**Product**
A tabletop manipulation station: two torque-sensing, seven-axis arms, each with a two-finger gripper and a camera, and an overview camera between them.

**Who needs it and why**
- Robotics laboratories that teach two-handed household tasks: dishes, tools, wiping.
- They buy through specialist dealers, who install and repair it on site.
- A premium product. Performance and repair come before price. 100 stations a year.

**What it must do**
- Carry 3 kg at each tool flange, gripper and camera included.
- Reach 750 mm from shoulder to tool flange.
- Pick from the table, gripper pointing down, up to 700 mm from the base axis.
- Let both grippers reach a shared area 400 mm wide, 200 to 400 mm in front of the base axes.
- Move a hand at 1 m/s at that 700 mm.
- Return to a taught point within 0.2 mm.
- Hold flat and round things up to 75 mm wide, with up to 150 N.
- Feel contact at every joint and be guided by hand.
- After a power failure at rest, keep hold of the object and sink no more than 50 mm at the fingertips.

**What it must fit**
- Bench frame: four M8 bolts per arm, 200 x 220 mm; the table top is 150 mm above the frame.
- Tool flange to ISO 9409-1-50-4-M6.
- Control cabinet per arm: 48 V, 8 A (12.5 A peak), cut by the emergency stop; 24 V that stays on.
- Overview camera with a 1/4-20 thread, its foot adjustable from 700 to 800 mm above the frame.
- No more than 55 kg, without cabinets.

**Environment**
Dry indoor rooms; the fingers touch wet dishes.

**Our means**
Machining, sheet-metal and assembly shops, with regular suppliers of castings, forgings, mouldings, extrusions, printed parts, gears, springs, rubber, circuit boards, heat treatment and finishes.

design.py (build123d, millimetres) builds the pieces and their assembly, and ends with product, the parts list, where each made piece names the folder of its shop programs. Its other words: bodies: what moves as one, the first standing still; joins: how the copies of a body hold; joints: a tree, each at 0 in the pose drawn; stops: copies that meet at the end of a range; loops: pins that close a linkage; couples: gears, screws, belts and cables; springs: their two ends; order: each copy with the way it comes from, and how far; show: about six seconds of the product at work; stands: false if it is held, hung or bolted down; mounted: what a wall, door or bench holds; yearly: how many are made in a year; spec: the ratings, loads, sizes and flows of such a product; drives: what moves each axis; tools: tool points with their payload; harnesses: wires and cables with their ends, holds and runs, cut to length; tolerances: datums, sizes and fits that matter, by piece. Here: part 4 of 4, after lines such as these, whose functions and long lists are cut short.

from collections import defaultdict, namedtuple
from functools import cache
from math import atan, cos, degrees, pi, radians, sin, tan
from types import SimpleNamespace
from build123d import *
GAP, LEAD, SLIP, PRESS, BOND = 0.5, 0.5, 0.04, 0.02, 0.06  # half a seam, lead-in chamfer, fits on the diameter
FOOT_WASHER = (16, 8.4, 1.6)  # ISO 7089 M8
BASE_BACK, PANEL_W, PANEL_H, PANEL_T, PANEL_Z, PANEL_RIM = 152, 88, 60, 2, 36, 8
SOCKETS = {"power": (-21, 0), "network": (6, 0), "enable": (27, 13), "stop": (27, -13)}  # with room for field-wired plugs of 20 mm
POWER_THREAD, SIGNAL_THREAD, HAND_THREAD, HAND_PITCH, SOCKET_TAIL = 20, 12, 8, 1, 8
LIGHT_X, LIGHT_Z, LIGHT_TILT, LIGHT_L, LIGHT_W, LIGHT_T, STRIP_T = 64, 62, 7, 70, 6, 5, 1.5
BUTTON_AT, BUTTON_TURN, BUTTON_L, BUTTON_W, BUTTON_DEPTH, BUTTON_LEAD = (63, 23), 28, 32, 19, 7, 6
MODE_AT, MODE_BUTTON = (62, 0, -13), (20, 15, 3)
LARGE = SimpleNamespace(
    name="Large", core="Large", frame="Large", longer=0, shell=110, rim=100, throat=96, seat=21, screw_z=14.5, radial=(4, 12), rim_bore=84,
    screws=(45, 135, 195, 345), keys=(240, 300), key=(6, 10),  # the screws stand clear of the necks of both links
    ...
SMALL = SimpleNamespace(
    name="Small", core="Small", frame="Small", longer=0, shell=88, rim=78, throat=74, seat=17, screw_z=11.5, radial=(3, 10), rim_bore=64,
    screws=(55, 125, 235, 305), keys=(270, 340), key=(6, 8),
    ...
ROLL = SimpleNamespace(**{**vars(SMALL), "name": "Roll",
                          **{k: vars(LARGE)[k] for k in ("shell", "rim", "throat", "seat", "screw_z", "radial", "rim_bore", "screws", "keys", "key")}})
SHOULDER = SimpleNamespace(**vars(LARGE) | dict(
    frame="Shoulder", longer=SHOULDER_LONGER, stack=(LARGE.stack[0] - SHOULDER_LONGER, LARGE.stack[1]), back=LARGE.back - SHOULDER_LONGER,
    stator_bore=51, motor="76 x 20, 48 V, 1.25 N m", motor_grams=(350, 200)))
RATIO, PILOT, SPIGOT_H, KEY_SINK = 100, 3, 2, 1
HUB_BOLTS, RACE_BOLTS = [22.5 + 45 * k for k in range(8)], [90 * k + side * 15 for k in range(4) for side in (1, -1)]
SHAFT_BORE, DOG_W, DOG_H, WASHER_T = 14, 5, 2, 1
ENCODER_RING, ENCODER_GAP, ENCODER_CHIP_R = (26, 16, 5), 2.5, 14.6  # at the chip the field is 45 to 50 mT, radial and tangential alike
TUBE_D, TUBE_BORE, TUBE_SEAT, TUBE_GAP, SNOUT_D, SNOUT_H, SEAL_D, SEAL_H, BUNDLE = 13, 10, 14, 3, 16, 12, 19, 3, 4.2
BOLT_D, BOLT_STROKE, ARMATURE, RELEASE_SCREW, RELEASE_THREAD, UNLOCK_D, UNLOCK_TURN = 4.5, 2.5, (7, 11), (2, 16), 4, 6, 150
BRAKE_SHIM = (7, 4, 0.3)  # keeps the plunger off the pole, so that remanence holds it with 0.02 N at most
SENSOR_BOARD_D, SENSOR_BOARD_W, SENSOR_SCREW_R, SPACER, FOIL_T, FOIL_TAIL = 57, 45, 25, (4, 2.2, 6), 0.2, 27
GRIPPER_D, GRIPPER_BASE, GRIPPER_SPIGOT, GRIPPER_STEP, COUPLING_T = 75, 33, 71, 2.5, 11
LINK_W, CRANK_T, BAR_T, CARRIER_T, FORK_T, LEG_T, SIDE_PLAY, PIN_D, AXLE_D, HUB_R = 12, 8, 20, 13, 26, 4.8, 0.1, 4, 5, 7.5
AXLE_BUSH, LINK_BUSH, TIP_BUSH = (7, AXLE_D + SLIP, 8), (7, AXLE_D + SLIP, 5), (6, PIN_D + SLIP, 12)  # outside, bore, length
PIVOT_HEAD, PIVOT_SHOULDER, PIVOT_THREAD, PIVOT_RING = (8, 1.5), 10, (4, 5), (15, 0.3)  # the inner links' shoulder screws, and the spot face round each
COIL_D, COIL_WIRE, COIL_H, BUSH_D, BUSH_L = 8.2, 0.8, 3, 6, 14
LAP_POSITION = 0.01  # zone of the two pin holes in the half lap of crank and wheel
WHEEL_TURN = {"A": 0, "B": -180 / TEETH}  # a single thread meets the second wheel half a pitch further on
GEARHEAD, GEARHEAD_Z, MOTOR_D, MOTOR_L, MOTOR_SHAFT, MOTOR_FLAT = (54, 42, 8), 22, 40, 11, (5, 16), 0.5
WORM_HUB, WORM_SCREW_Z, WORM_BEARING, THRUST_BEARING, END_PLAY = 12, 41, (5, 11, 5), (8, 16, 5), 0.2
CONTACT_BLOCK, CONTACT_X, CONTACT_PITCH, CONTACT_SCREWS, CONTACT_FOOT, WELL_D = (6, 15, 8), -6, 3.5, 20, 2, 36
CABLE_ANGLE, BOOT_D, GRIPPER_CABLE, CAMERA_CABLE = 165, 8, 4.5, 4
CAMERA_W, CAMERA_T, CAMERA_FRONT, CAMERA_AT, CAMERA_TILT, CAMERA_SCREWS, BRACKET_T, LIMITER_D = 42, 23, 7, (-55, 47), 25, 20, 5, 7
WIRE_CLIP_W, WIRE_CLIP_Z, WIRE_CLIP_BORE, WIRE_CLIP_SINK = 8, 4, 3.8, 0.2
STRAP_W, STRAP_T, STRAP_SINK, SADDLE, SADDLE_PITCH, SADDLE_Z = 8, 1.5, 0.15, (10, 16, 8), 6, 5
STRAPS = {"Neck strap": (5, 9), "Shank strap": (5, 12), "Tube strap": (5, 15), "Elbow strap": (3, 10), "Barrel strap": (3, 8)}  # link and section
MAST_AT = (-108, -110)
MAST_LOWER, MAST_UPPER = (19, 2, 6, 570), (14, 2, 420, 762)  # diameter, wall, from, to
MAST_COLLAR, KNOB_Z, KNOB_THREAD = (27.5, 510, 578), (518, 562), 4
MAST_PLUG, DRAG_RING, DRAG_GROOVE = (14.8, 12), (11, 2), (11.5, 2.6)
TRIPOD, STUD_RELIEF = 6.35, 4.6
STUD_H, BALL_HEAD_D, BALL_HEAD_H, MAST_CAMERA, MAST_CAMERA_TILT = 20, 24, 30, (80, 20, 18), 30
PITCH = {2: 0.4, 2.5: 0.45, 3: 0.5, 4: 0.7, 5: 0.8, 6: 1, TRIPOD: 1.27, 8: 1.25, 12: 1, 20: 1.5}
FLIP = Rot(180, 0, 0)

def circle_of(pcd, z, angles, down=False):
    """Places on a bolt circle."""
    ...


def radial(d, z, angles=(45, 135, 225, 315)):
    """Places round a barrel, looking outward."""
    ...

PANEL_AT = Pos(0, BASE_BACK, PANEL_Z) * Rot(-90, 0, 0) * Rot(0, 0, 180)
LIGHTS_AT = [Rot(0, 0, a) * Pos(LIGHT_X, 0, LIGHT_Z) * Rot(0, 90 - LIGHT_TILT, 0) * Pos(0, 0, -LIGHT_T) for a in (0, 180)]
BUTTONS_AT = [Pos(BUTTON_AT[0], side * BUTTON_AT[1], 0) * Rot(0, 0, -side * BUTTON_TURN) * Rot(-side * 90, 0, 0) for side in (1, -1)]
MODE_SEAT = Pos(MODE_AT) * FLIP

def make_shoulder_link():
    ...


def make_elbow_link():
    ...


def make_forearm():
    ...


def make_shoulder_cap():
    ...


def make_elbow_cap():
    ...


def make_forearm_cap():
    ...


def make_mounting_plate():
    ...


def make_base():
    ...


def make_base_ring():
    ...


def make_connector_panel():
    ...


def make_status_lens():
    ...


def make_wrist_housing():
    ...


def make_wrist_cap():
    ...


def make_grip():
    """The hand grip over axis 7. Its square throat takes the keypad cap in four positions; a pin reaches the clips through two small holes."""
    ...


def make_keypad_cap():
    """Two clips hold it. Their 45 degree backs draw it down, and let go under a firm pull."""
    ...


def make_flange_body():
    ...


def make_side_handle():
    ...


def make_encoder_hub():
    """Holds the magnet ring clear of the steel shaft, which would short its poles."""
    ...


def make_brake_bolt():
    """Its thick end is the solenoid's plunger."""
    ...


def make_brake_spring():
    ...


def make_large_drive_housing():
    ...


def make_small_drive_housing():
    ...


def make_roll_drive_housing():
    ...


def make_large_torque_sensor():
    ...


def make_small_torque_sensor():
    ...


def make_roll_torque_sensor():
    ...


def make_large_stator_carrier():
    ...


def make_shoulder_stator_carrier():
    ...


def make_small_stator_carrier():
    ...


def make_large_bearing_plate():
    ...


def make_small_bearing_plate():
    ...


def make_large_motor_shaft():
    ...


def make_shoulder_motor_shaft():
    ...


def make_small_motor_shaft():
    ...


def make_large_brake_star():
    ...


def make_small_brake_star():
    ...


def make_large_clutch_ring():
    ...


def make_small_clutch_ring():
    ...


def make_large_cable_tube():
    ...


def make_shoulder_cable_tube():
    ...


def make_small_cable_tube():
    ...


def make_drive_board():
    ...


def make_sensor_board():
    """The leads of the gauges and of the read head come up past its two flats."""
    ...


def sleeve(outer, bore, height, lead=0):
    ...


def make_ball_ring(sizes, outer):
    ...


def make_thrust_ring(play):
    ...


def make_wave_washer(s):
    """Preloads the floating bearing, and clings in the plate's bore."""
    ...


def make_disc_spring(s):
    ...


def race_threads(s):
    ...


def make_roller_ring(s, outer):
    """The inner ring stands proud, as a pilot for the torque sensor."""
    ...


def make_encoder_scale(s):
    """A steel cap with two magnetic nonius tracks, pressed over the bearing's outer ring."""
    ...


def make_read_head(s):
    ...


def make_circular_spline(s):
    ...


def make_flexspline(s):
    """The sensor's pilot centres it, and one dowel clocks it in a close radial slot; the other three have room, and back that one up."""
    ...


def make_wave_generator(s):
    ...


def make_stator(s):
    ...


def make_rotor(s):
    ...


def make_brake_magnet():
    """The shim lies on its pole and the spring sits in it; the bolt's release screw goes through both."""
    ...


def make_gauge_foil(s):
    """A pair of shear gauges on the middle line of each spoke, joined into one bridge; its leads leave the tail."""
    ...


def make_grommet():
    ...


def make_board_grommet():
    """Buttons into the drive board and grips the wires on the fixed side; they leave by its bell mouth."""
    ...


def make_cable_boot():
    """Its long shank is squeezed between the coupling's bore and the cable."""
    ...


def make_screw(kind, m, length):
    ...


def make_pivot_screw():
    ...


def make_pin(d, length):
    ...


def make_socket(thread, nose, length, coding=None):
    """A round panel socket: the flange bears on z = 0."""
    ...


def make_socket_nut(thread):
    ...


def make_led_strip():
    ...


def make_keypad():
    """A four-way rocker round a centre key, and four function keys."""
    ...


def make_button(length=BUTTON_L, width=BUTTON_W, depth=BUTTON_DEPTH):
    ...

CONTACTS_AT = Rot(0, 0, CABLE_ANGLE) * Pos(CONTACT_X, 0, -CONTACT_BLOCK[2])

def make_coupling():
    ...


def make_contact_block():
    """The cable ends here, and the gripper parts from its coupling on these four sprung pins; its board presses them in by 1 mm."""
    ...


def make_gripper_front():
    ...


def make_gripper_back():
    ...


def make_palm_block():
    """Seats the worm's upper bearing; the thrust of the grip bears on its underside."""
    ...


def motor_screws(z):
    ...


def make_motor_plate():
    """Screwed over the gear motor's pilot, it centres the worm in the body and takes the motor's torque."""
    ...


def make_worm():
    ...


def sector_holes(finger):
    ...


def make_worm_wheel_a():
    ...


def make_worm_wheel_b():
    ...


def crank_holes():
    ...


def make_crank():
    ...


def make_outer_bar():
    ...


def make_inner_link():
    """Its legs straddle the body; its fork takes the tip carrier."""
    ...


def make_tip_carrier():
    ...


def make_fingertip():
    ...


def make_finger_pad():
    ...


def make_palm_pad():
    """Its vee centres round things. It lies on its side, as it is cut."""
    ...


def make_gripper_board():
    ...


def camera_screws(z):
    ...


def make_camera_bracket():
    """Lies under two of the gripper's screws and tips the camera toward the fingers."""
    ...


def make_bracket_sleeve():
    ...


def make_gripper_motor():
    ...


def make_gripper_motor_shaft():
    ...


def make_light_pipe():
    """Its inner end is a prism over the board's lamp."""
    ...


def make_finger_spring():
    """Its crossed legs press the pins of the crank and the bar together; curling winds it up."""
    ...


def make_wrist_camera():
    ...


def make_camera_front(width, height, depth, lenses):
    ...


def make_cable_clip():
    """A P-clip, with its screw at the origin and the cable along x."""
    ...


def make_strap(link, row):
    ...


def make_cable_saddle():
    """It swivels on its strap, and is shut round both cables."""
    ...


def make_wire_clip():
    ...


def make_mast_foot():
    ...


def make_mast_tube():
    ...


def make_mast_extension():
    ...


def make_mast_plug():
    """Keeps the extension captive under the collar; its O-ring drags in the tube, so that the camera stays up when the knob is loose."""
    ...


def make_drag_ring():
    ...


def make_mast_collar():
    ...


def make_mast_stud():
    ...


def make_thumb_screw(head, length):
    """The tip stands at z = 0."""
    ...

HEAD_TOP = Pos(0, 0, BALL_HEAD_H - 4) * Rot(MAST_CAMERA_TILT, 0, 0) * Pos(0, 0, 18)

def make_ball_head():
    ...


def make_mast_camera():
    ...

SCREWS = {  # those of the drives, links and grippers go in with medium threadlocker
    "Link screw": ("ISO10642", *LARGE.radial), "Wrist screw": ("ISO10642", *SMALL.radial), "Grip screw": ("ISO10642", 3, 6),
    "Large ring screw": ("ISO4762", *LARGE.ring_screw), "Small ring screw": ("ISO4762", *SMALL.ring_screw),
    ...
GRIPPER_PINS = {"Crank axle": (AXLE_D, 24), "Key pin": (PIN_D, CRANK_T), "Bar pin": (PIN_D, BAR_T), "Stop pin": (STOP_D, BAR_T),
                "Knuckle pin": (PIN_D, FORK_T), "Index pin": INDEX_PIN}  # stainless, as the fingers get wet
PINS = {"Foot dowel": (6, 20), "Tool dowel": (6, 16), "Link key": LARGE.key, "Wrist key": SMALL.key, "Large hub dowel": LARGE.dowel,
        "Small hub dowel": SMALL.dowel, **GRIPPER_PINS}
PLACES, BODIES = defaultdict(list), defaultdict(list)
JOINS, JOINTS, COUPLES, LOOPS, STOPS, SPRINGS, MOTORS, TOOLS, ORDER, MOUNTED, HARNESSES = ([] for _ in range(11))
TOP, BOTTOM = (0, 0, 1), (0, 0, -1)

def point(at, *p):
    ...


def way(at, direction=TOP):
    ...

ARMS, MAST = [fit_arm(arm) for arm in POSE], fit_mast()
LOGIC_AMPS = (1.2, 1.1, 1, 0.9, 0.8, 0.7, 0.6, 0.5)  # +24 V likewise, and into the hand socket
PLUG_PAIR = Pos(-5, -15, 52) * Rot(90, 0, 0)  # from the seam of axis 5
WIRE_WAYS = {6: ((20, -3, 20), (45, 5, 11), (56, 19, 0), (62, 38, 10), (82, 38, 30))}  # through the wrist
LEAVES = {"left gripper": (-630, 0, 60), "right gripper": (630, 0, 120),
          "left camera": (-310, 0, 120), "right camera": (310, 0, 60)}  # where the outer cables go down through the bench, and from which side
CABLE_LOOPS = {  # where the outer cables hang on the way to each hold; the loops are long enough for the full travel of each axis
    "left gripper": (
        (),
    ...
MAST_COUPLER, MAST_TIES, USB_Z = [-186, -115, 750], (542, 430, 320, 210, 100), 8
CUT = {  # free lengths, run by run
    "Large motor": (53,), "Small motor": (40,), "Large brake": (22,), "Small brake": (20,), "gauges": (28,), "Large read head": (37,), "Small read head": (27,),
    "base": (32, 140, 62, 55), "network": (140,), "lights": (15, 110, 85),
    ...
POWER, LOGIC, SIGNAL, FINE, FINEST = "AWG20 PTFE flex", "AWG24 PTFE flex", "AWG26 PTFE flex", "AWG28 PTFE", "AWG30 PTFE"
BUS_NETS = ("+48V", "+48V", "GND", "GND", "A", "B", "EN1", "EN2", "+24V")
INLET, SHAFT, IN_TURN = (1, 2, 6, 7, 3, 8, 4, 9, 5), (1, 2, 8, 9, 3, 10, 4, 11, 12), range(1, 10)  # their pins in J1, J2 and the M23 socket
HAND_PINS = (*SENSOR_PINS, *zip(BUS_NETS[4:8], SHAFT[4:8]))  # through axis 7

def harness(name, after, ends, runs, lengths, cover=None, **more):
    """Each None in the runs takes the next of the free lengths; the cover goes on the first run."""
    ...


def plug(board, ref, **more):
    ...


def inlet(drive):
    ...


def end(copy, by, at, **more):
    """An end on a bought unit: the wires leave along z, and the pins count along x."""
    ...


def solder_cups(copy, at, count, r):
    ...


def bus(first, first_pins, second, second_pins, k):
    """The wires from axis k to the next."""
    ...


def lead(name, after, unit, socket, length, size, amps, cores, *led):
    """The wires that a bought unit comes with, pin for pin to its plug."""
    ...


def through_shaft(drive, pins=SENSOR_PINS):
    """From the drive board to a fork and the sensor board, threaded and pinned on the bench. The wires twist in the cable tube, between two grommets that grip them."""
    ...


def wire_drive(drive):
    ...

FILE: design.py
def wire_base(arm):
    """The sockets are soldered on the bench; the plugs go into axis 1 through the open foot."""
    base, drive, panel = arm.base, arm.drives[0], arm.base.at * PANEL_AT
    tails, seated = {name: panel * Pos(*spot, PANEL_T - SOCKET_TAIL) * FLIP for name, spot in SOCKETS.items()}, f"@{drive.name} drive"
    keyed = {"power": "M23", "network": "M12, D-coded", "enable": "M12, A-coded", "stop": "M12, B-coded"}
    cups = lambda name, count=4, r=2.2: solder_cups(base.sockets[name], tails[name], count, r) | {"keyed": keyed[name]}
    signals = ("enable", "stop")
    wires = [[f"{name.upper()}{pin}", f"power.{len(BUS_NETS) + 4 * k + pin}", f"{name}.{pin}", f"{SIGNAL} {colour}", 0.1]
             for k, name in enumerate(signals) for pin, colour in enumerate(("brown", "white", "blue", "black"), 1)]
    harness(f"{arm.name} base", base.nut, {"power": cups("power", 17, 7.5), **{name: cups(name) for name in signals}, "drive": inlet(drive) | {"after": seated}},
            [["power", None, "fork", None, point(base.at, 0, 70, 35), "drive"], *[["fork", None, name] for name in signals]], CUT["base"],
            holds={"fork": {"at": point(panel, -12, -10, -35), "along": way(panel, BOTTOM)}}, wires=bus("power", IN_TURN, "drive", INLET, 0) + wires)
    pairs = [[f"NET{pin}", str(pin), str(pin), colour, 0.05] for pin, colour in enumerate(("yellow", "white", "orange", "blue"), 1)]
    harness(f"{arm.name} network", base.nut, {name: cups(name) for name in ("power", "network")}, [["power", None, point(panel, -4, 8, -50), "network"]],
            CUT["network"], cables=[{"kind": "Cat5e 2x2x0.14 screened cable", "d": 3.5, "from": "power", "to": "network", "cores": pairs}])
    strips = {f"light{k}": end(copy, "lead", base.at * at * Pos(0, 0, -STRIP_T) * FLIP * Rot(0, 0, 90), pitch=1.5)
              for k, (copy, at) in enumerate(zip(base.lights, LIGHTS_AT))}
    harness(f"{arm.name} lights", seated, {**strips, "drive": plug(drive.board, "J5")},
            [["drive", None, "fork"], *[["fork", None, point(base.at, side * 40, 25, 28), name] for side, name in zip((1, -1), strips)]], CUT["lights"],
            holds={"fork": {"at": point(drive.board_at, -12, -25, 22), "along": BOTTOM}},
            wires=[[net, f"drive.{3 * k + pin}", f"{name}.{pin}", f"{FINE} {colour}", 0.06]
                   for k, name in enumerate(strips) for pin, (net, colour) in enumerate((("+5V", "red"), ("GND", "black"), (f"AUX{k + 1}", "green")), 1)])


def wire_pigtail(drive, feeder):
    """Axis 5 faces the other way, so its wires end in a plug pair in the elbow link. Gives the half that the feeding harness carries."""
    ends, holds, runs, wires = through_shaft(drive)
    name, at = f"{drive.name} pigtail", drive.out * PLUG_PAIR
    half = lambda side, mate: {"by": "Nano-Fit 2x5", "at": point(at, 0, 0, 0), "out": way(at, side), "row": way(at, (1, 0, 0)), "body": drive.moving,
                               "mates": mate, "after": f"@{drive.name} drive"}
    harness(name, drive.last, {**ends, "inlet": half(BOTTOM, f"{feeder}.next")}, [["fork", None, "inlet"], *runs], CUT["pigtail"], "braid", holds=holds,
            wires=bus("inlet", INLET, "shaft", SHAFT, 4) + wires)
    return half(TOP, f"{name}.inlet")


def wire_links(arm):
    """Braid keeps the wires off the castings; in the hollow shafts they lie loose."""
    for k, (drive, after) in enumerate(zip(arm.drives, arm.drives[1:]), 1):
        name, led, clipped = f"{arm.name} link {k}", [point(arm.places[k], *p) for p in WIRE_WAYS.get(k, ())], {}
        if k in arm.clips:
            (clip, at), led = arm.clips[k], ["clip", None]
            clipped["clip"] = {"by": clip, "after": f"@{name}", "at": point(at, 0, 0, WIRE_CLIP_Z), "along": way(at, (1, 0, 0))}
        if drive.size is ROLL:
            harness(name, drive.last, {"out": inlet(drive), "next": inlet(after)}, [["out", None, *led, "next"]], CUT[k], "braid", holds=clipped,
                    wires=bus("out", INLET, "next", INLET, k))
            continue
        ends, holds, runs, wires = through_shaft(drive)
        ends["next"] = wire_pigtail(after, name) if after.size is ROLL else inlet(after)
        harness(name, drive.last, ends, [["fork", None, *led, "next"], *runs], CUT[k], "braid", holds=holds | clipped,
                wires=bus("shaft", SHAFT, "next", INLET, k) + wires)


def wire_hand(arm):
    drive = arm.drives[-1]
    ends, holds, runs, wires = through_shaft(drive, HAND_PINS)
    harness(f"{arm.name} link 7", drive.last, ends, runs, CUT[7], holds=holds, wires=wires)
    lead(f"{arm.name} hand socket", drive.last, end(arm.socket, "lead", arm.socket_at * Pos(0, 0, -SOCKET_TAIL) * FLIP * Rot(0, 0, 90), pitch=1),
         plug(drive.amplifier, "J5"), CUT["hand socket"], FINE, LOGIC_AMPS[-1], {"+24F": "brown", "A": "white", "GND": "blue", "B": "black"})  # IEC 61076-2-104
    harness(f"{arm.name} keypad", f"@{drive.name} drive", {"board": plug(drive.board, "J5"), "keys": end(arm.keypad, "JST GH 4", arm.keypad_at * Pos(0, 0, -4) * FLIP)},
            [["board", None, "keys"]], CUT["keypad"],
            wires=[[net, f"board.{pin}", f"keys.{k}", f"{FINE} {colour}", 0.03]
                   for k, (net, pin, colour) in enumerate((("+5V", 1, "red"), ("GND", 2, "black"), ("AUX1", 3, "yellow"), ("AUX2", 6, "green")), 1)])
    buttons = {name: end(copy, "solder", arm.handle_at * at * Pos(BUTTON_LEAD, 0, -BUTTON_DEPTH) * FLIP, pitch=1.3)
               for name, copy, at in zip(("enable", "guide"), arm.buttons, BUTTONS_AT)}
    buttons["mode"] = end(arm.buttons[-1], "solder", arm.handle_at * MODE_SEAT * Pos(0, 0, -MODE_BUTTON[2]) * FLIP, pitch=1.3)
    cores = (("+24F", "enable.1", "red"), ("EN1", "enable.2", "grey"), ("GND", "enable.3", "black"), ("EN2", "enable.4", "violet"),
             ("KEY", "guide.1", "white"), ("GND", "guide.2", "black"), ("MODE", "mode.1", "yellow"))
    harness(f"{arm.name} buttons", drive.last, {"board": plug(drive.amplifier, "J2"), **buttons},
            [["board", None, point(arm.handle_at, SMALL.throat / 2 - 3, 0, 0), "fork"], *[["fork", None, name] for name in buttons]], CUT["buttons"], "sleeve",
            holds={"fork": {"at": point(arm.handle_at, SMALL.shell / 2 + 5, 0, 0), "along": way(arm.handle_at, (1, 0, 0)), "body": drive.moving}},
            wires=[[net, f"board.{pin}", to, f"{FINE} {colour}", 0.01] for pin, (net, to, colour) in enumerate(cores, 1)]
            + [["GND", "guide.2", "mode.2", f"{FINE} black", 0.01]])


def wire_gripper(arm):
    gripper = arm.gripper
    for name, ref, angle, size, amps, cores in (
            ("gripper motor", "J2", 50, "AWG22 PTFE flex", 2, {"U": "brown", "V": "black", "W": "grey"}),
            ("gripper sensors", "J3", 230, FINE, 0.02, {"+3V3": "orange", "GND": "black", "HU": "yellow", "HV": "green", "HW": "blue"})):
        outlet = gripper.at * radial(MOTOR_D, GEARHEAD_Z - MOTOR_L + 2, [angle])[0] * Rot(0, 45, 90)
        lead(f"{arm.name} {name}", gripper.last, end(gripper.motor, "lead", outlet, pitch=1.2), plug(gripper.board, ref), CUT[name], size, amps, cores)


def wire_outside(arm):
    """The gripper's and the camera's cable hang between their straps in loops that give each axis its travel, and are clipped to the mounting plate."""
    gripper = arm.gripper
    usb = gripper.seat * Pos(-CAMERA_W / 2, 0, USB_Z) * Rot(0, -90, 0) * Rot(0, 0, 90)
    tails = gripper.at * CONTACTS_AT * Pos(CONTACT_BLOCK[0] / 2, 0, CONTACT_BLOCK[2] - COUPLING_T / 2) * Rot(0, 90, 0) * Rot(0, 0, 90)
    cores = [[net, str(pin), str(pin), colour, amps] for pin, (net, colour, amps) in enumerate((
        ("+24V", "red 0.34 mm2", 2), ("GND", "black 0.34 mm2", 2), ("A", "white", 0.05), ("B", "green", 0.05)), 1)]
    for name, side, first, hold, anchor, cable in (
            ("gripper", 1, end(gripper.contacts, "solder", tails, pitch=CONTACT_PITCH, after=gripper.contacts),
             {"by": gripper.boot, "at": point(gripper.boot_at, 0, 0, 9), "along": way(gripper.boot_at)}, arm.anchors[0],
             {"kind": "4x0.14 screened robot cable, black", "d": GRIPPER_CABLE, "cores": cores}),
            ("camera", -1, end(gripper.camera, "micro USB", usb, exit=way(gripper.seat, BOTTOM)), arm.hand_clip, arm.anchors[1],
             {"kind": "USB robot cable, black", "d": CAMERA_CABLE, "amps": 0.7})):
        holds = {"hand": hold}
        for n, (saddle, at) in enumerate(arm.saddles, 1):
            holds[f"strap{n}"] = {"by": saddle, "at": point(at, 0, side * SADDLE_PITCH / 2, SADDLE_Z), "along": way(at, (1, 0, 0))}
        holds["plate"], name = anchor, f"{arm.name} {name}"
        x, y, heading = LEAVES[name]
        run = ["first", *[p for stop, led in zip(holds, CABLE_LOOPS[name]) for p in (None, *map(list, led), stop)], None, "on"]
        harness(f"{name} cable", None, {"first": first, "on": {"by": "open", "at": [x, y, 3], "out": way(Rot(0, 0, heading), (1, 0, 0))}},
                [run], CUT[name], holds=holds, cables=[{**cable, "from": "first", "to": "on"}])


def wire_mast():
    beside = lambda d, z: [MAST_AT[0] - (d + CAMERA_CABLE) / 2 - 0.2, MAST_AT[1], z]
    socket = MAST.camera_at * Pos(-MAST_CAMERA[0] / 2, 0, MAST_CAMERA[2] / 2) * Rot(0, -90, 0) * Rot(0, 0, 90)
    ties = {f"tie{k}": {"tie": copy, "at": beside(d, z), "along": BOTTOM}
            for k, (copy, d, z) in enumerate([(MAST.collar, MAST_COLLAR[0], MAST_TIES[0]), *[(MAST.tube, MAST_LOWER[0], z) for z in MAST_TIES[1:]]], 1)}
    usb = lambda first, second: [{"kind": "USB cable, black", "d": CAMERA_CABLE, "from": first, "to": second, "amps": 0.7}]
    harness("mast camera lead", None, {"camera": end(MAST.camera, "USB-C", socket),
                                       "plug": {"by": "USB-C", "at": MAST_COUPLER, "out": TOP, "mates": "mast extension lead.socket"}},
            [["camera", None, "plug"]], CUT["mast camera"], cables=usb("camera", "plug"))
    harness("mast extension lead", None, {"socket": {"by": "USB-C", "at": MAST_COUPLER, "out": BOTTOM, "mates": "mast camera lead.plug"},
                                          "on": {"by": "open", "at": [MAST_AT[0] - 30, MAST_AT[1] + 105, 3], "out": [0, -1, 0]}},
            [["socket", *[p for tie in ties for p in (None, tie)], None, "on"]], CUT["mast"], holds=ties, cables=usb("socket", "on"))


wire_mast()
for station_arm in ARMS:
    for cartridge in station_arm.drives:
        wire_drive(cartridge)
    wire_base(station_arm)
    wire_links(station_arm)
    wire_hand(station_arm)
    wire_gripper(station_arm)
    wire_outside(station_arm)


def copies(name, piece):
    return [at * piece for at in PLACES[name]]


if __name__ == "__main__":
    assembly = Compound(children=[
        *copies("Mounting plate", make_mounting_plate()),  # Mounting plate
        *copies("Foot dowel", make_pin(*PINS["Foot dowel"])),  # Foot dowel
        *copies("Base", make_base()),  # Base
        *copies("Foot washer", sleeve(*FOOT_WASHER)),  # Foot washer
        *copies("Foot bolt", make_screw(*SCREWS["Foot bolt"])),  # Foot bolt
        *copies("Base ring", make_base_ring()),  # Base ring
        *copies("Status lens", make_status_lens()),  # Status lens
        *copies("Status LED strip", make_led_strip()),  # Status LED strip
        *copies("Connector panel", make_connector_panel()),  # Connector panel
        *copies("Power socket", make_socket(POWER_THREAD, 23, 18)),  # Power socket
        *copies("Power socket nut", make_socket_nut(POWER_THREAD)),  # Power socket nut
        *copies("Signal socket", make_socket(SIGNAL_THREAD, 12, 12, "A")),  # Signal socket
        *copies("Stop socket", make_socket(SIGNAL_THREAD, 12, 12, "B")),  # Stop socket
        *copies("Network socket", make_socket(SIGNAL_THREAD, 12, 12, "D")),  # Network socket
        *copies("Signal socket nut", make_socket_nut(SIGNAL_THREAD)),  # Signal socket nut
        *copies("Panel screw", make_screw(*SCREWS["Panel screw"])),  # Panel screw
        *copies("Large stator carrier", make_large_stator_carrier()),  # Large stator carrier
        *copies("Large shaft bearing outer ring", make_ball_ring(LARGE.ball, outer=True)),  # Large shaft bearing outer ring
        *copies("Large shaft bearing inner ring", make_ball_ring(LARGE.ball, outer=False)),  # Large shaft bearing inner ring
        *copies("Large stator", make_stator(LARGE)),  # Large stator
        *copies("Large motor shaft", make_large_motor_shaft()),  # Large motor shaft
        *copies("Large rotor", make_rotor(LARGE)),  # Large rotor
        *copies("Large brake star", make_large_brake_star()),  # Large brake star
        *copies("Large wave washer", make_wave_washer(LARGE)),  # Large wave washer
        *copies("Large bearing plate", make_large_bearing_plate()),  # Large bearing plate
        *copies("Plate screw", make_screw(*SCREWS["Plate screw"])),  # Plate screw
        *copies("Brake bolt", make_brake_bolt()),  # Brake bolt
        *copies("Brake spring", make_brake_spring()),  # Brake spring
        *copies("Brake magnet", make_brake_magnet()),  # Brake magnet
        *copies("Brake shim", sleeve(*BRAKE_SHIM)),  # Brake shim
        *copies("Encoder hub", make_encoder_hub()),  # Encoder hub
        *copies("Motor encoder ring", sleeve(*ENCODER_RING, 0.3)),  # Motor encoder ring
        *copies("Large circular spline", make_circular_spline(LARGE)),  # Large circular spline
        *copies("Large wave generator", make_wave_generator(LARGE)),  # Large wave generator
        *copies("Large flexspline", make_flexspline(LARGE)),  # Large flexspline
        *copies("Large grease seal", sleeve(SEAL_D + 0.5, TUBE_D - 0.3, SEAL_H, 0.3)),  # Large grease seal
        *copies("Large drive housing", make_large_drive_housing()),  # Large drive housing
        *copies("Large output bearing outer ring", make_roller_ring(LARGE, outer=True)),  # Large output bearing outer ring
        *copies("Large output bearing inner ring", make_roller_ring(LARGE, outer=False)),  # Large output bearing inner ring
        *copies("Large ring screw", make_screw(*SCREWS["Large ring screw"])),  # Large ring screw
        *copies("Large torque sensor", make_large_torque_sensor()),  # Large torque sensor
        *copies("Large hub screw", make_screw(*SCREWS["Large hub screw"])),  # Large hub screw
        *copies("Large cable tube", make_large_cable_tube()),  # Large cable tube
        *copies("Large gauge foil", make_gauge_foil(LARGE)),  # Large gauge foil
        *copies("Sensor board", make_sensor_board()),  # Sensor board
        *copies("Sensor screw", make_screw(*SCREWS["Sensor screw"])),  # Sensor screw
        *copies("Grommet", make_grommet()),  # Grommet
        *copies("Large disc spring", make_disc_spring(LARGE)),  # Large disc spring
        *copies("Large clutch ring", make_large_clutch_ring()),  # Large clutch ring
        *copies("Large encoder scale", make_encoder_scale(LARGE)),  # Large encoder scale
        *copies("Large read head", make_read_head(LARGE)),  # Large read head
        *copies("Large race screw", make_screw(*SCREWS["Large race screw"])),  # Large race screw
        *copies("Shoulder stator carrier", make_shoulder_stator_carrier()),  # Shoulder stator carrier
        *copies("Shoulder stator", make_stator(SHOULDER)),  # Shoulder stator
        *copies("Shoulder motor shaft", make_shoulder_motor_shaft()),  # Shoulder motor shaft
        *copies("Shoulder rotor", make_rotor(SHOULDER)),  # Shoulder rotor
        *copies("Shoulder cable tube", make_shoulder_cable_tube()),  # Shoulder cable tube
        *copies("Small disc spring", make_disc_spring(SMALL)),  # Small disc spring
        *copies("Small clutch ring", make_small_clutch_ring()),  # Small clutch ring
        *copies("Small encoder scale", make_encoder_scale(SMALL)),  # Small encoder scale
        *copies("Small read head", make_read_head(SMALL)),  # Small read head
        *copies("Small race screw", make_screw(*SCREWS["Small race screw"])),  # Small race screw
        *copies("Release screw", make_screw("ISO4762", *RELEASE_SCREW)),  # Release screw
        *copies("Board grommet", make_board_grommet()),  # Board grommet
        *copies("Spacer screw", make_screw(*SCREWS["Spacer screw"])),  # Spacer screw
        *copies("Link key", make_pin(*PINS["Link key"])),  # Link key
        *copies("Wrist key", make_pin(*PINS["Wrist key"])),  # Wrist key
        *copies("Large hub dowel", make_pin(*PINS["Large hub dowel"])),  # Large hub dowel
        *copies("Small hub dowel", make_pin(*PINS["Small hub dowel"])),  # Small hub dowel
        *copies("Drive board", make_drive_board()),  # Drive board
        *copies("Board screw", make_screw(*SCREWS["Board screw"])),  # Board screw
        *copies("Link screw", make_screw(*SCREWS["Link screw"])),  # Link screw
        *copies("Shoulder link", make_shoulder_link()),  # Shoulder link
        *copies("Wire clip", make_wire_clip()),  # Wire clip
        *copies("Elbow link", make_elbow_link()),  # Elbow link
        *copies("Small stator carrier", make_small_stator_carrier()),  # Small stator carrier
        *copies("Small shaft bearing outer ring", make_ball_ring(SMALL.ball, outer=True)),  # Small shaft bearing outer ring
        *copies("Small shaft bearing inner ring", make_ball_ring(SMALL.ball, outer=False)),  # Small shaft bearing inner ring
        *copies("Small stator", make_stator(SMALL)),  # Small stator
        *copies("Small motor shaft", make_small_motor_shaft()),  # Small motor shaft
        *copies("Small rotor", make_rotor(SMALL)),  # Small rotor
        *copies("Small brake star", make_small_brake_star()),  # Small brake star
        *copies("Small wave washer", make_wave_washer(SMALL)),  # Small wave washer
        *copies("Small bearing plate", make_small_bearing_plate()),  # Small bearing plate
        *copies("Small circular spline", make_circular_spline(SMALL)),  # Small circular spline
        *copies("Small wave generator", make_wave_generator(SMALL)),  # Small wave generator
        *copies("Small flexspline", make_flexspline(SMALL)),  # Small flexspline
        *copies("Small grease seal", sleeve(SEAL_D + 0.5, TUBE_D - 0.3, SEAL_H, 0.3)),  # Small grease seal
        *copies("Roll drive housing", make_roll_drive_housing()),  # Roll drive housing
        *copies("Small output bearing outer ring", make_roller_ring(SMALL, outer=True)),  # Small output bearing outer ring
        *copies("Small output bearing inner ring", make_roller_ring(SMALL, outer=False)),  # Small output bearing inner ring
        *copies("Small ring screw", make_screw(*SCREWS["Small ring screw"])),  # Small ring screw
        *copies("Roll torque sensor", make_roll_torque_sensor()),  # Roll torque sensor
        *copies("Small hub screw", make_screw(*SCREWS["Small hub screw"])),  # Small hub screw
        *copies("Small cable tube", make_small_cable_tube()),  # Small cable tube
        *copies("Small gauge foil", make_gauge_foil(SMALL)),  # Small gauge foil
        *copies("Forearm", make_forearm()),  # Forearm
        *copies("Small drive housing", make_small_drive_housing()),  # Small drive housing
        *copies("Small torque sensor", make_small_torque_sensor()),  # Small torque sensor
        *copies("Wrist screw", make_screw(*SCREWS["Wrist screw"])),  # Wrist screw
        *copies("Wrist housing", make_wrist_housing()),  # Wrist housing
        *copies("Flange body", make_flange_body()),  # Flange body
        *copies("Hand socket", make_socket(HAND_THREAD, 9, 13)),  # Hand socket
        *copies("Side handle", make_side_handle()),  # Side handle
        *copies("Cover screw", make_screw(*SCREWS["Cover screw"])),  # Cover screw
        *copies("Enabling switch", make_button()),  # Enabling switch
        *copies("Handle button", make_button()),  # Handle button
        *copies("Mode button", make_button(*MODE_BUTTON)),  # Mode button
        *copies("Plug screw", make_screw(*SCREWS["Plug screw"])),  # Plug screw
        *copies("Tool dowel", make_pin(*PINS["Tool dowel"])),  # Tool dowel
        *copies("Shoulder cap", make_shoulder_cap()),  # Shoulder cap
        *copies("Elbow cap", make_elbow_cap()),  # Elbow cap
        *copies("Forearm cap", make_forearm_cap()),  # Forearm cap
        *copies("Wrist cap", make_wrist_cap()),  # Wrist cap
        *copies("Grip", make_grip()),  # Grip
        *copies("Grip screw", make_screw(*SCREWS["Grip screw"])),  # Grip screw
        *copies("Keypad cap", make_keypad_cap()),  # Keypad cap
        *copies("Keypad", make_keypad()),  # Keypad
        *copies("Coupling", make_coupling()),  # Coupling
        *copies("Coupling screw", make_screw(*SCREWS["Coupling screw"])),  # Coupling screw
        *copies("Contact block", make_contact_block()),  # Contact block
        *copies("Board spacer", sleeve(*SPACER)),  # Board spacer
        *copies("Button screw", make_screw(*SCREWS["Button screw"])),  # Button screw
        *copies("Index pin", make_pin(*PINS["Index pin"])),  # Index pin
        *copies("Motor plate", make_motor_plate()),  # Motor plate
        *copies("Motor screw", make_screw(*SCREWS["Motor screw"])),  # Motor screw
        *copies("Knee bush", sleeve(BUSH_D, PIN_D + SLIP, BUSH_L, 0.3)),  # Knee bush
        *copies("Gripper board", make_gripper_board()),  # Gripper board
        *copies("Gripper back", make_gripper_back()),  # Gripper back
        *copies("Cable boot", make_cable_boot()),  # Cable boot
        *copies("Palm block", make_palm_block()),  # Palm block
        *copies("Worm bearing outer ring", make_ball_ring(WORM_BEARING, outer=True)),  # Worm bearing outer ring
        *copies("Worm bearing inner ring", make_ball_ring(WORM_BEARING, outer=False)),  # Worm bearing inner ring
        *copies("Thrust bearing seat ring", make_thrust_ring(play=0.2)),  # Thrust bearing seat ring
        *copies("Thrust bearing shaft ring", make_thrust_ring(play=0)),  # Thrust bearing shaft ring
        *copies("Worm", make_worm()),  # Worm
        *copies("Gripper motor", make_gripper_motor()),  # Gripper motor
        *copies("Gripper motor shaft", make_gripper_motor_shaft()),  # Gripper motor shaft
        *copies("Worm set screw", make_screw(*SCREWS["Worm set screw"])),  # Worm set screw
        *copies("Crank", make_crank()),  # Crank
        *copies("Worm wheel A", make_worm_wheel_a()),  # Worm wheel A
        *copies("Crank axle", make_pin(*PINS["Crank axle"])),  # Crank axle
        *copies("Key pin", make_pin(*PINS["Key pin"])),  # Key pin
        *copies("Worm wheel B", make_worm_wheel_b()),  # Worm wheel B
        *copies("Gripper front", make_gripper_front()),  # Gripper front
        *copies("Light pipe", make_light_pipe()),  # Light pipe
        *copies("Body screw", make_screw(*SCREWS["Body screw"])),  # Body screw
        *copies("Palm pad", make_palm_pad()),  # Palm pad
        *copies("Outer bar", make_outer_bar()),  # Outer bar
        *copies("Finger spring", make_finger_spring()),  # Finger spring
        *copies("Bar pin", make_pin(*PINS["Bar pin"])),  # Bar pin
        *copies("Stop pin", make_pin(*PINS["Stop pin"])),  # Stop pin
        *copies("Inner link", make_inner_link()),  # Inner link

        *copies("Tip carrier", make_tip_carrier()),  # Tip carrier
        *copies("Fingertip", make_fingertip()),  # Fingertip
        *copies("Finger pad", make_finger_pad()),  # Finger pad
        *copies("Knuckle pin", make_pin(*PINS["Knuckle pin"])),  # Knuckle pin
        *copies("Pivot screw", make_pivot_screw()),  # Pivot screw
        *copies("Axle bush", sleeve(*AXLE_BUSH, 0.3)),  # Axle bush
        *copies("Link bush", sleeve(*LINK_BUSH, 0.3)),  # Link bush
        *copies("Tip bush", sleeve(*TIP_BUSH, 0.3)),  # Tip bush
        *copies("Gripper screw", make_screw(*SCREWS["Gripper screw"])),  # Gripper screw
        *copies("Camera bracket", make_camera_bracket()),  # Camera bracket
        *copies("Bracket sleeve", make_bracket_sleeve()),  # Bracket sleeve
        *copies("Bracket screw", make_screw(*SCREWS["Bracket screw"])),  # Bracket screw
        *copies("Wrist camera", make_wrist_camera()),  # Wrist camera
        *copies("Wrist camera front", make_camera_front(CAMERA_W, CAMERA_W, CAMERA_FRONT, (-9, 9))),  # Wrist camera front
        *copies("Cable clip", make_cable_clip()),  # Cable clip
        *copies("Neck strap", make_strap(*STRAPS["Neck strap"])),  # Neck strap
        *copies("Shank strap", make_strap(*STRAPS["Shank strap"])),  # Shank strap
        *copies("Tube strap", make_strap(*STRAPS["Tube strap"])),  # Tube strap
        *copies("Elbow strap", make_strap(*STRAPS["Elbow strap"])),  # Elbow strap
        *copies("Barrel strap", make_strap(*STRAPS["Barrel strap"])),  # Barrel strap
        *copies("Cable saddle", make_cable_saddle()),  # Cable saddle
        *copies("Mast foot", make_mast_foot()),  # Mast foot
        *copies("Mast tube", make_mast_tube()),  # Mast tube
        *copies("Mast set screw", make_screw(*SCREWS["Mast set screw"])),  # Mast set screw
        *copies("Mast collar", make_mast_collar()),  # Mast collar
        *copies("Collar screw", make_thumb_screw(12, 6)),  # Collar screw
        *copies("Mast extension", make_mast_extension()),  # Mast extension
        *copies("Mast plug", make_mast_plug()),  # Mast plug
        *copies("Drag ring", make_drag_ring()),  # Drag ring
        *copies("Mast knob", make_thumb_screw(25, 10)),  # Mast knob
        *copies("Mast stud", make_mast_stud()),  # Mast stud
        *copies("Ball head", make_ball_head()),  # Ball head
        *copies("Mast camera", make_mast_camera()),  # Mast camera
        *copies("Mast camera front", make_camera_front(MAST_CAMERA[0], MAST_CAMERA[2], 4, (-28, -10, 12, 28))),  # Mast camera front
    ])


# ---- Product
def made(material, finish, *names, **more):
    return {name: {"folder": name.lower().replace(" ", "_"), "material": material, "finish": finish, **more} for name in names}


def bought(what, material, finish, grams, **more):
    """The parts of one bought unit, from their names and masses."""
    return {name: {"bought": what, "material": material, "finish": finish, "grams": mass, **more} for name, mass in grams.items()}


def threads(places, d, depth, male=False, fine=None):
    return [{"male": male, "d": d, "pitch": fine or PITCH[d], "from": point(at, 0, 0, 0), "to": point(at, 0, 0, -depth)} for at in places]


def motor_unit(s):
    motor = f"frameless brushless motor {s.motor}"
    return {**bought(motor, "steel", "copper", {f"{s.frame} stator": s.motor_grams[0]}),
            **bought(motor, "steel", "nickel", {f"{s.frame} rotor": s.motor_grams[1]})}


def drive_units(s):
    n, gear = s.name, f"strain wave gear set {s.gear}, {RATIO}:1, short cup, hollow, sealed, flanges and hub to order"
    roller = "crossed roller bearing {} x {} x {}, sealed, with mounting holes to order".format(*s.roller)
    return {
        **motor_unit(s),
        **bought(gear, "steel", "steel", {f"{n} circular spline": s.gear_grams[0], f"{n} wave generator": s.gear_grams[1]}),
        **bought(gear, "steel", "steel", {f"{n} flexspline": s.gear_grams[2]},
                 threads=threads(circle_of(s.hub_pcd, -s.roller[2] / 2, HUB_BOLTS), s.hub_screw[0], s.cup_boss[1])),
        **bought(gear, "rubber NBR", "black rubber", {f"{n} grease seal": 1}),
        **bought(roller, "bearing steel", "steel", {f"{n} output bearing inner ring": s.roller_grams[0]}, threads=threads(*race_threads(s))),
        **bought(roller, "bearing steel", "steel", {f"{n} output bearing outer ring": s.roller_grams[1]}),
        **bought(f"axial magnetic nonius scale on a cap for {s.roller[1]} mm", "steel", "blackened steel", {f"{n} encoder scale": s.scale_grams}),
        **bought(f"absolute read head for the {s.roller[1]} mm nonius scale, 18 bit, I2C, 3.3 V 50 mA", "PC", "black plastic", {f"{n} read head": 1}),
        **bought(f"disc spring {s.ball[0] + 4.2} x {s.disc[0]} x {s.disc[1]}, free {s.disc_free}, {s.disc_force} N at {s.disc[2]} mm", "spring steel", "steel",
                 {f"{n} disc spring": round(3.6 * s.disc[1], 1)}, flexible=True),
        **bought(f"gap-type wave spring washer that clings in a {s.ball[1]} mm bearing seat, free 2.5, {s.preload} N at {WASHER_T} mm", "spring steel", "steel", {f"{n} wave washer": 0.6}),
        **{f"{n} shaft bearing {ring} ring": {"bought": f"BEARING {s.ball_name}"} for ring in ("inner", "outer")}}


def pinned_lap(holes, z):
    """Axle and key pin are pressed through crank and wheel at once: their holes are reamed in one set-up, to close positions from the lap's face."""
    axle, key = (Pos(h.places[0].position.X, h.places[0].position.Y) for h in holes[:2])
    return {"datums": [point(Pos((axle.position + key.position) / 2), 0, 0, 0), point(axle, 0, 0, z), point(key, 0, 0, z)],
            "features": [{"at": point(at, 0, 0, z), "position": LAP_POSITION} for at in (axle, key)]}


def move(seconds, **arms):
    joints = [*(f"axis {k}" for k in range(1, 8)), "finger A", "finger A curl", "finger B curl"]
    return {"move": {f"{arm} {joint}": turn for arm, turns in arms.items() for joint, turn in zip(joints, (*turns, 0, 0))}, "seconds": seconds}


def sized(*kinds, sizes=("Large", "Small")):
    return [f"{size} {kind}" for kind in kinds for size in sizes]


WHITE, BLACK, ORIGIN = "#f1efe9 paint", "black anodised", [Location()]
M12_TAIL = threads(ORIGIN, SIGNAL_THREAD, SOCKET_TAIL, True)
GEAR_MOTOR = "flat brushless gear motor 10:1 with Hall sensors, 24 V, 2 ohm, 0.56 N m at 575 rpm and 2 A, 1.7 N m peak"
product = {
    "name": "Dual-arm tabletop manipulation station",
    "yearly": 100,
    "pieces": {
        **made("aluminium A356", WHITE, "Base", "Shoulder link", "Elbow link", "Forearm", "Wrist housing"),
        **made("PC-ABS V0", "#f1efe9 plastic", "Shoulder cap", "Elbow cap", "Forearm cap", "Wrist cap"),
        **made("PA12", WHITE, "Grip", "Side handle"),
        **made("PA12", "#3a3c40 paint", "Keypad cap"),
        **made("PA12", "black paint", "Camera bracket"),
        **made("acetal (POM)", "black plastic", "Base ring"),
        **made("acrylic", "clear", "Status lens"),
        **made("aluminium 5052-H32", BLACK, "Connector panel"),
        **made("aluminium 6061-T6", "aluminium", "Mounting plate", "Flange body", "Encoder hub", "Roll drive housing", "Shoulder stator carrier",
               *sized("drive housing", "stator carrier", "bearing plate")),
        **made("aluminium 7075-T6", "aluminium", "Roll torque sensor", *sized("torque sensor")),
        **made("alloy steel 42CrMo4", "steel", "Worm", "Shoulder motor shaft", *sized("motor shaft", "brake star", "clutch ring")),
        **made("phosphor bronze", "bronze", "Worm wheel A", "Worm wheel B"),
        **made("free-cutting steel 11SMnPb30", "steel", "Brake bolt"),
        **made("spring steel", "steel", "Brake spring"),
        **made("FR4", "green", "Drive board", "Sensor board", "Gripper board"),
        **made("aluminium 6061-T6", BLACK, "Coupling", "Gripper front", "Gripper back", "Palm block", "Outer bar", "Inner link", "Tip carrier", "Fingertip",
               "Motor plate", "Mast foot", "Mast tube", "Mast extension", "Mast plug", "Mast collar", "Shoulder cable tube", *sized("cable tube")),
        **made("aluminium 7075-T6", BLACK, "Crank"),
        **made("rubber NBR", "black rubber", "Finger pad", "Palm pad"),
        **made("stainless steel 303", "stainless steel", "Mast stud"),
        **drive_units(LARGE),
        **drive_units(SMALL),
        **motor_unit(SHOULDER),
        **{name: {"bought": f"{kind} M{m}x{length}", "finish": "blackened steel"} for name, (kind, m, length) in SCREWS.items()},
        **{name: {"bought": f"hardened dowel pin ISO 8734 {d} x {length}", "material": "stainless steel 420" if name in GRIPPER_PINS else "bearing steel 100Cr6",
                  "finish": "steel", "grams": round(0.00785 * pi * d * d / 4 * length, 1)} for name, (d, length) in PINS.items()},
        **{f"Worm bearing {ring} ring": {"bought": "BEARING 685"} for ring in ("inner", "outer")},
        **bought("thrust ball bearing F8-16M, 8 x 16 x 5", "bearing steel", "steel", {"Thrust bearing seat ring": 2, "Thrust bearing shaft ring": 2}),
        "Foot washer": {"bought": "ISO7089 M8"},
        "Release screw": {"bought": "ISO4762 M{}x{}".format(*RELEASE_SCREW), "material": "stainless steel 304", "finish": "stainless steel"},
        **bought("plain bush 4 x 6 x 14", "bronze", "bronze", {"Knee bush": 1.8}),
        **bought("plain bush 4 x 6 x 12", "bronze", "bronze", {"Tip bush": 1.6}),
        **bought("plain bush 5 x 7 x 8", "bronze", "bronze", {"Axle bush": 1.3}),
        **bought("plain bush 5 x 7 x 5", "bronze", "bronze", {"Link bush": 0.8}),
        **bought("hardened low-head socket shoulder screw 5 x 10, M4x5", "stainless steel 420", "stainless steel", {"Pivot screw": 2.5},
                 threads=threads([Pos(0, 0, -PIVOT_SHOULDER)], *PIVOT_THREAD, True)),
        **bought("O-ring {} x {}".format(*DRAG_RING), "rubber NBR", "black rubber", {"Drag ring": 0.2}),
        **bought("four-way spring contact block, 3.5 mm pitch, 50 V 5 A", "PA6", "black plastic", {"Contact block": 2}),
        **bought("knurled compression limiter for M5, 7 x 5", "brass", "brass", {"Bracket sleeve": 0.6}),
        **bought("light pipe 3 x 16 with prism", "PC", "#3b62e0 plastic", {"Light pipe": 0.1}),
        **bought("torsion spring 0.8 x 8.2, 2.75 turns, galvanised music wire, wound up 38 degrees to 35 N mm", "spring steel", "steel", {"Finger spring": 0.3}, flexible=True),
        **bought("spacer 2.2 x 4 x 6", "brass", "nickel", {"Board spacer": 0.4}),
        **bought("pull solenoid 14 x 22 for a 7 mm plunger, 100 ohm, 48 V, 1.8 N at 2.5 mm, 0.9 W held", "steel", "nickel", {"Brake magnet": 19}),
        **bought("ring magnet 16 x 26 x 5, N42SH, magnetised across its diameter", "steel", "nickel", {"Motor encoder ring": 12.3}),
        **bought("non-magnetic shim washer 4 x 7 x 0.3", "brass", "brass", {"Brake shim": 0.07}),
        **bought("shear strain gauge full bridge 1 kilohm on polyimide foil, 58 mm, with leads", "polyimide", "#c98a2b plastic", {"Large gauge foil": 0.6}),
        **bought("shear strain gauge full bridge 1 kilohm on polyimide foil, 42 mm, with leads", "polyimide", "#c98a2b plastic", {"Small gauge foil": 0.4}),
        **bought("split strain-relief grommet for a 10 mm bore", "rubber", "black rubber", {"Grommet": 1}),
        **bought("split bell-mouth grommet for a 10 mm hole in a 1.6 mm panel", "rubber", "black rubber", {"Board grommet": 0.4}),
        **bought("strain-relief grommet with bend guard for a 4.5 mm cable", "rubber", "black rubber", {"Cable boot": 1}),
        **bought("P-clip for a 4 to 4.5 mm cable, M3", "PA6", "black plastic", {"Cable clip": 0.2}),
        **bought("cinch strap 8 x 400 with a swivel saddle for two cables", "rubber EPDM", "#f1efe9 plastic", {**dict.fromkeys(STRAPS, 5), "Cable saddle": 1}),
        **bought("self-adhesive wire clip, 4 mm", "rubber EPDM", "white rubber", {"Wire clip": 0.4}),
        **bought("RGB LED strip 60 mm, 5 V 0.3 W, addressable", "FR4", "white plastic", {"Status LED strip": 1}),
        **bought("M23 hybrid panel socket, 17 poles of 160 V 8 A round a screened 4-pole Ethernet element", "brass", "nickel", {"Power socket": 50},
                 threads=threads(ORIGIN, POWER_THREAD, SOCKET_TAIL, True)),
        **bought("M12 A-coded 4-pole panel socket, 60 V 4 A", "brass", "nickel", {"Signal socket": 14}, threads=M12_TAIL),
        **bought("M12 B-coded 4-pole panel socket, 60 V 4 A", "brass", "nickel", {"Stop socket": 14}, threads=M12_TAIL),
        **bought("M12 D-coded 4-pole screened Ethernet panel socket, 60 V 4 A", "brass", "nickel", {"Network socket": 14}, threads=M12_TAIL),
        **bought("M8 4-pole panel socket with leads and cap, 60 V 4 A", "brass", "black plastic", {"Hand socket": 6},
                 threads=threads(ORIGIN, HAND_THREAD, SOCKET_TAIL, True, HAND_PITCH)),
        **bought("panel lock nut M20x1.5", "brass", "nickel", {"Power socket nut": 4}, threads=threads([FLIP], POWER_THREAD, 3)),
        **bought("panel lock nut M12x1", "brass", "nickel", {"Signal socket nut": 1.5}, threads=threads([FLIP], SIGNAL_THREAD, 3)),
        **bought("nine-key navigation keypad, I2C, 5 V", "PC", "#4a4d52 plastic", {"Keypad": 9}),
        **bought("sealed push button 32 x 19, 30 V 50 mA", "PC", "#26272a plastic", {"Handle button": 5}),
        **bought("sealed flat push button 20 x 15, 30 V 50 mA", "PC", "#26272a plastic", {"Mode button": 1.5}),
        **bought("three-position enabling switch 32 x 19, two contacts, IEC 60947-5-8, 60 V 1 A", "PC", "#26272a plastic", {"Enabling switch": 7}),
        **bought(GEAR_MOTOR, "steel", "steel", {"Gripper motor": 135}, threads=threads(motor_screws(GEARHEAD[2]), 2.5, 5)),
        **bought(GEAR_MOTOR, "steel", "steel", {"Gripper motor shaft": 3}),
        **bought("depth camera 42 x 42 x 23, USB 5 V", "aluminium", "aluminium", {"Wrist camera": 45}, threads=threads([p * FLIP for p in camera_screws(0)], 3, 5)),
        **bought("depth camera 42 x 42 x 23, USB 5 V", "PC", "black plastic", {"Wrist camera front": 15}),
        **bought("depth camera 80 x 24 x 18, USB 5 V", "aluminium", "aluminium", {"Mast camera": 55}, threads=threads([FLIP], TRIPOD, 6)),
        **bought("depth camera 80 x 24 x 18, USB 5 V", "PC", "black plastic", {"Mast camera front": 8}),
        **bought("mini ball head 1/4-20 with locking wing", "aluminium", BLACK, {"Ball head": 45},
                 threads=threads([FLIP], TRIPOD, 9) + threads([HEAD_TOP * FLIP], TRIPOD, 5, True)),
        **bought("star knob screw M4x10, 25 mm", "steel", "black plastic", {"Mast knob": 9}, threads=threads([Pos(0, 0, 10)], KNOB_THREAD, 10, True)),
        **bought("thumb screw M4x6, 12 mm", "steel", "black plastic", {"Collar screw": 4}, threads=threads([Pos(0, 0, 6)], KNOB_THREAD, 6, True)),
    },
    "bodies": BODIES, "joins": JOINS, "joints": JOINTS, "stops": STOPS, "loops": LOOPS, "couples": COUPLES, "springs": SPRINGS,
    "drives": MOTORS, "tools": TOOLS, "order": ORDER,
    "harnesses": HARNESSES,
    "tolerances": {"Crank": pinned_lap(crank_holes(), -CRANK_T / 4),
                   **{f"Worm wheel {finger}": pinned_lap(sector_holes(finger), CRANK_T / 4) for finger in WHEEL_TURN}},
    "stands": False, "mounted": MOUNTED,
    "spec": {"grams": 42500},  # two arms of 18 kg and two grippers of 0.9 kg; plates, mast and cameras are estimated at 4.7 kg
    "show": [
        move(1.2, left=(-25, 25, 10, 15, -40, 15, 30, -38), right=(35, -20, 25, -25, 25, -20, -60, -35)),
        move(0.5, left=(-25, 25, 10, 15, -40, 15, 30, 0), right=(35, -20, 25, -25, 25, -20, -60, 0)),
        move(1.3, left=(10, 0, 8, 10, 10, 5, 0, 0), right=(0, -8, 0, -6, 0, -5, 0, 0)),
        move(0.7, left=(10, 0, 8, 10, 10, 5, 15, 0), right=(-4, -4, 6, -10, 15, -15, 45, 0)),
        move(0.7, left=(10, 0, 8, 10, 10, 5, -15, 0), right=(4, -10, -6, -2, -10, 10, -45, 0)),
        move(1.2, left=(-15, 15, -15, 10, -25, -10, 60, -38), right=(25, -25, 15, -20, 20, -15, 90, -35)),
        move(1.0, left=(0,) * 8, right=(0,) * 8),
    ],
}
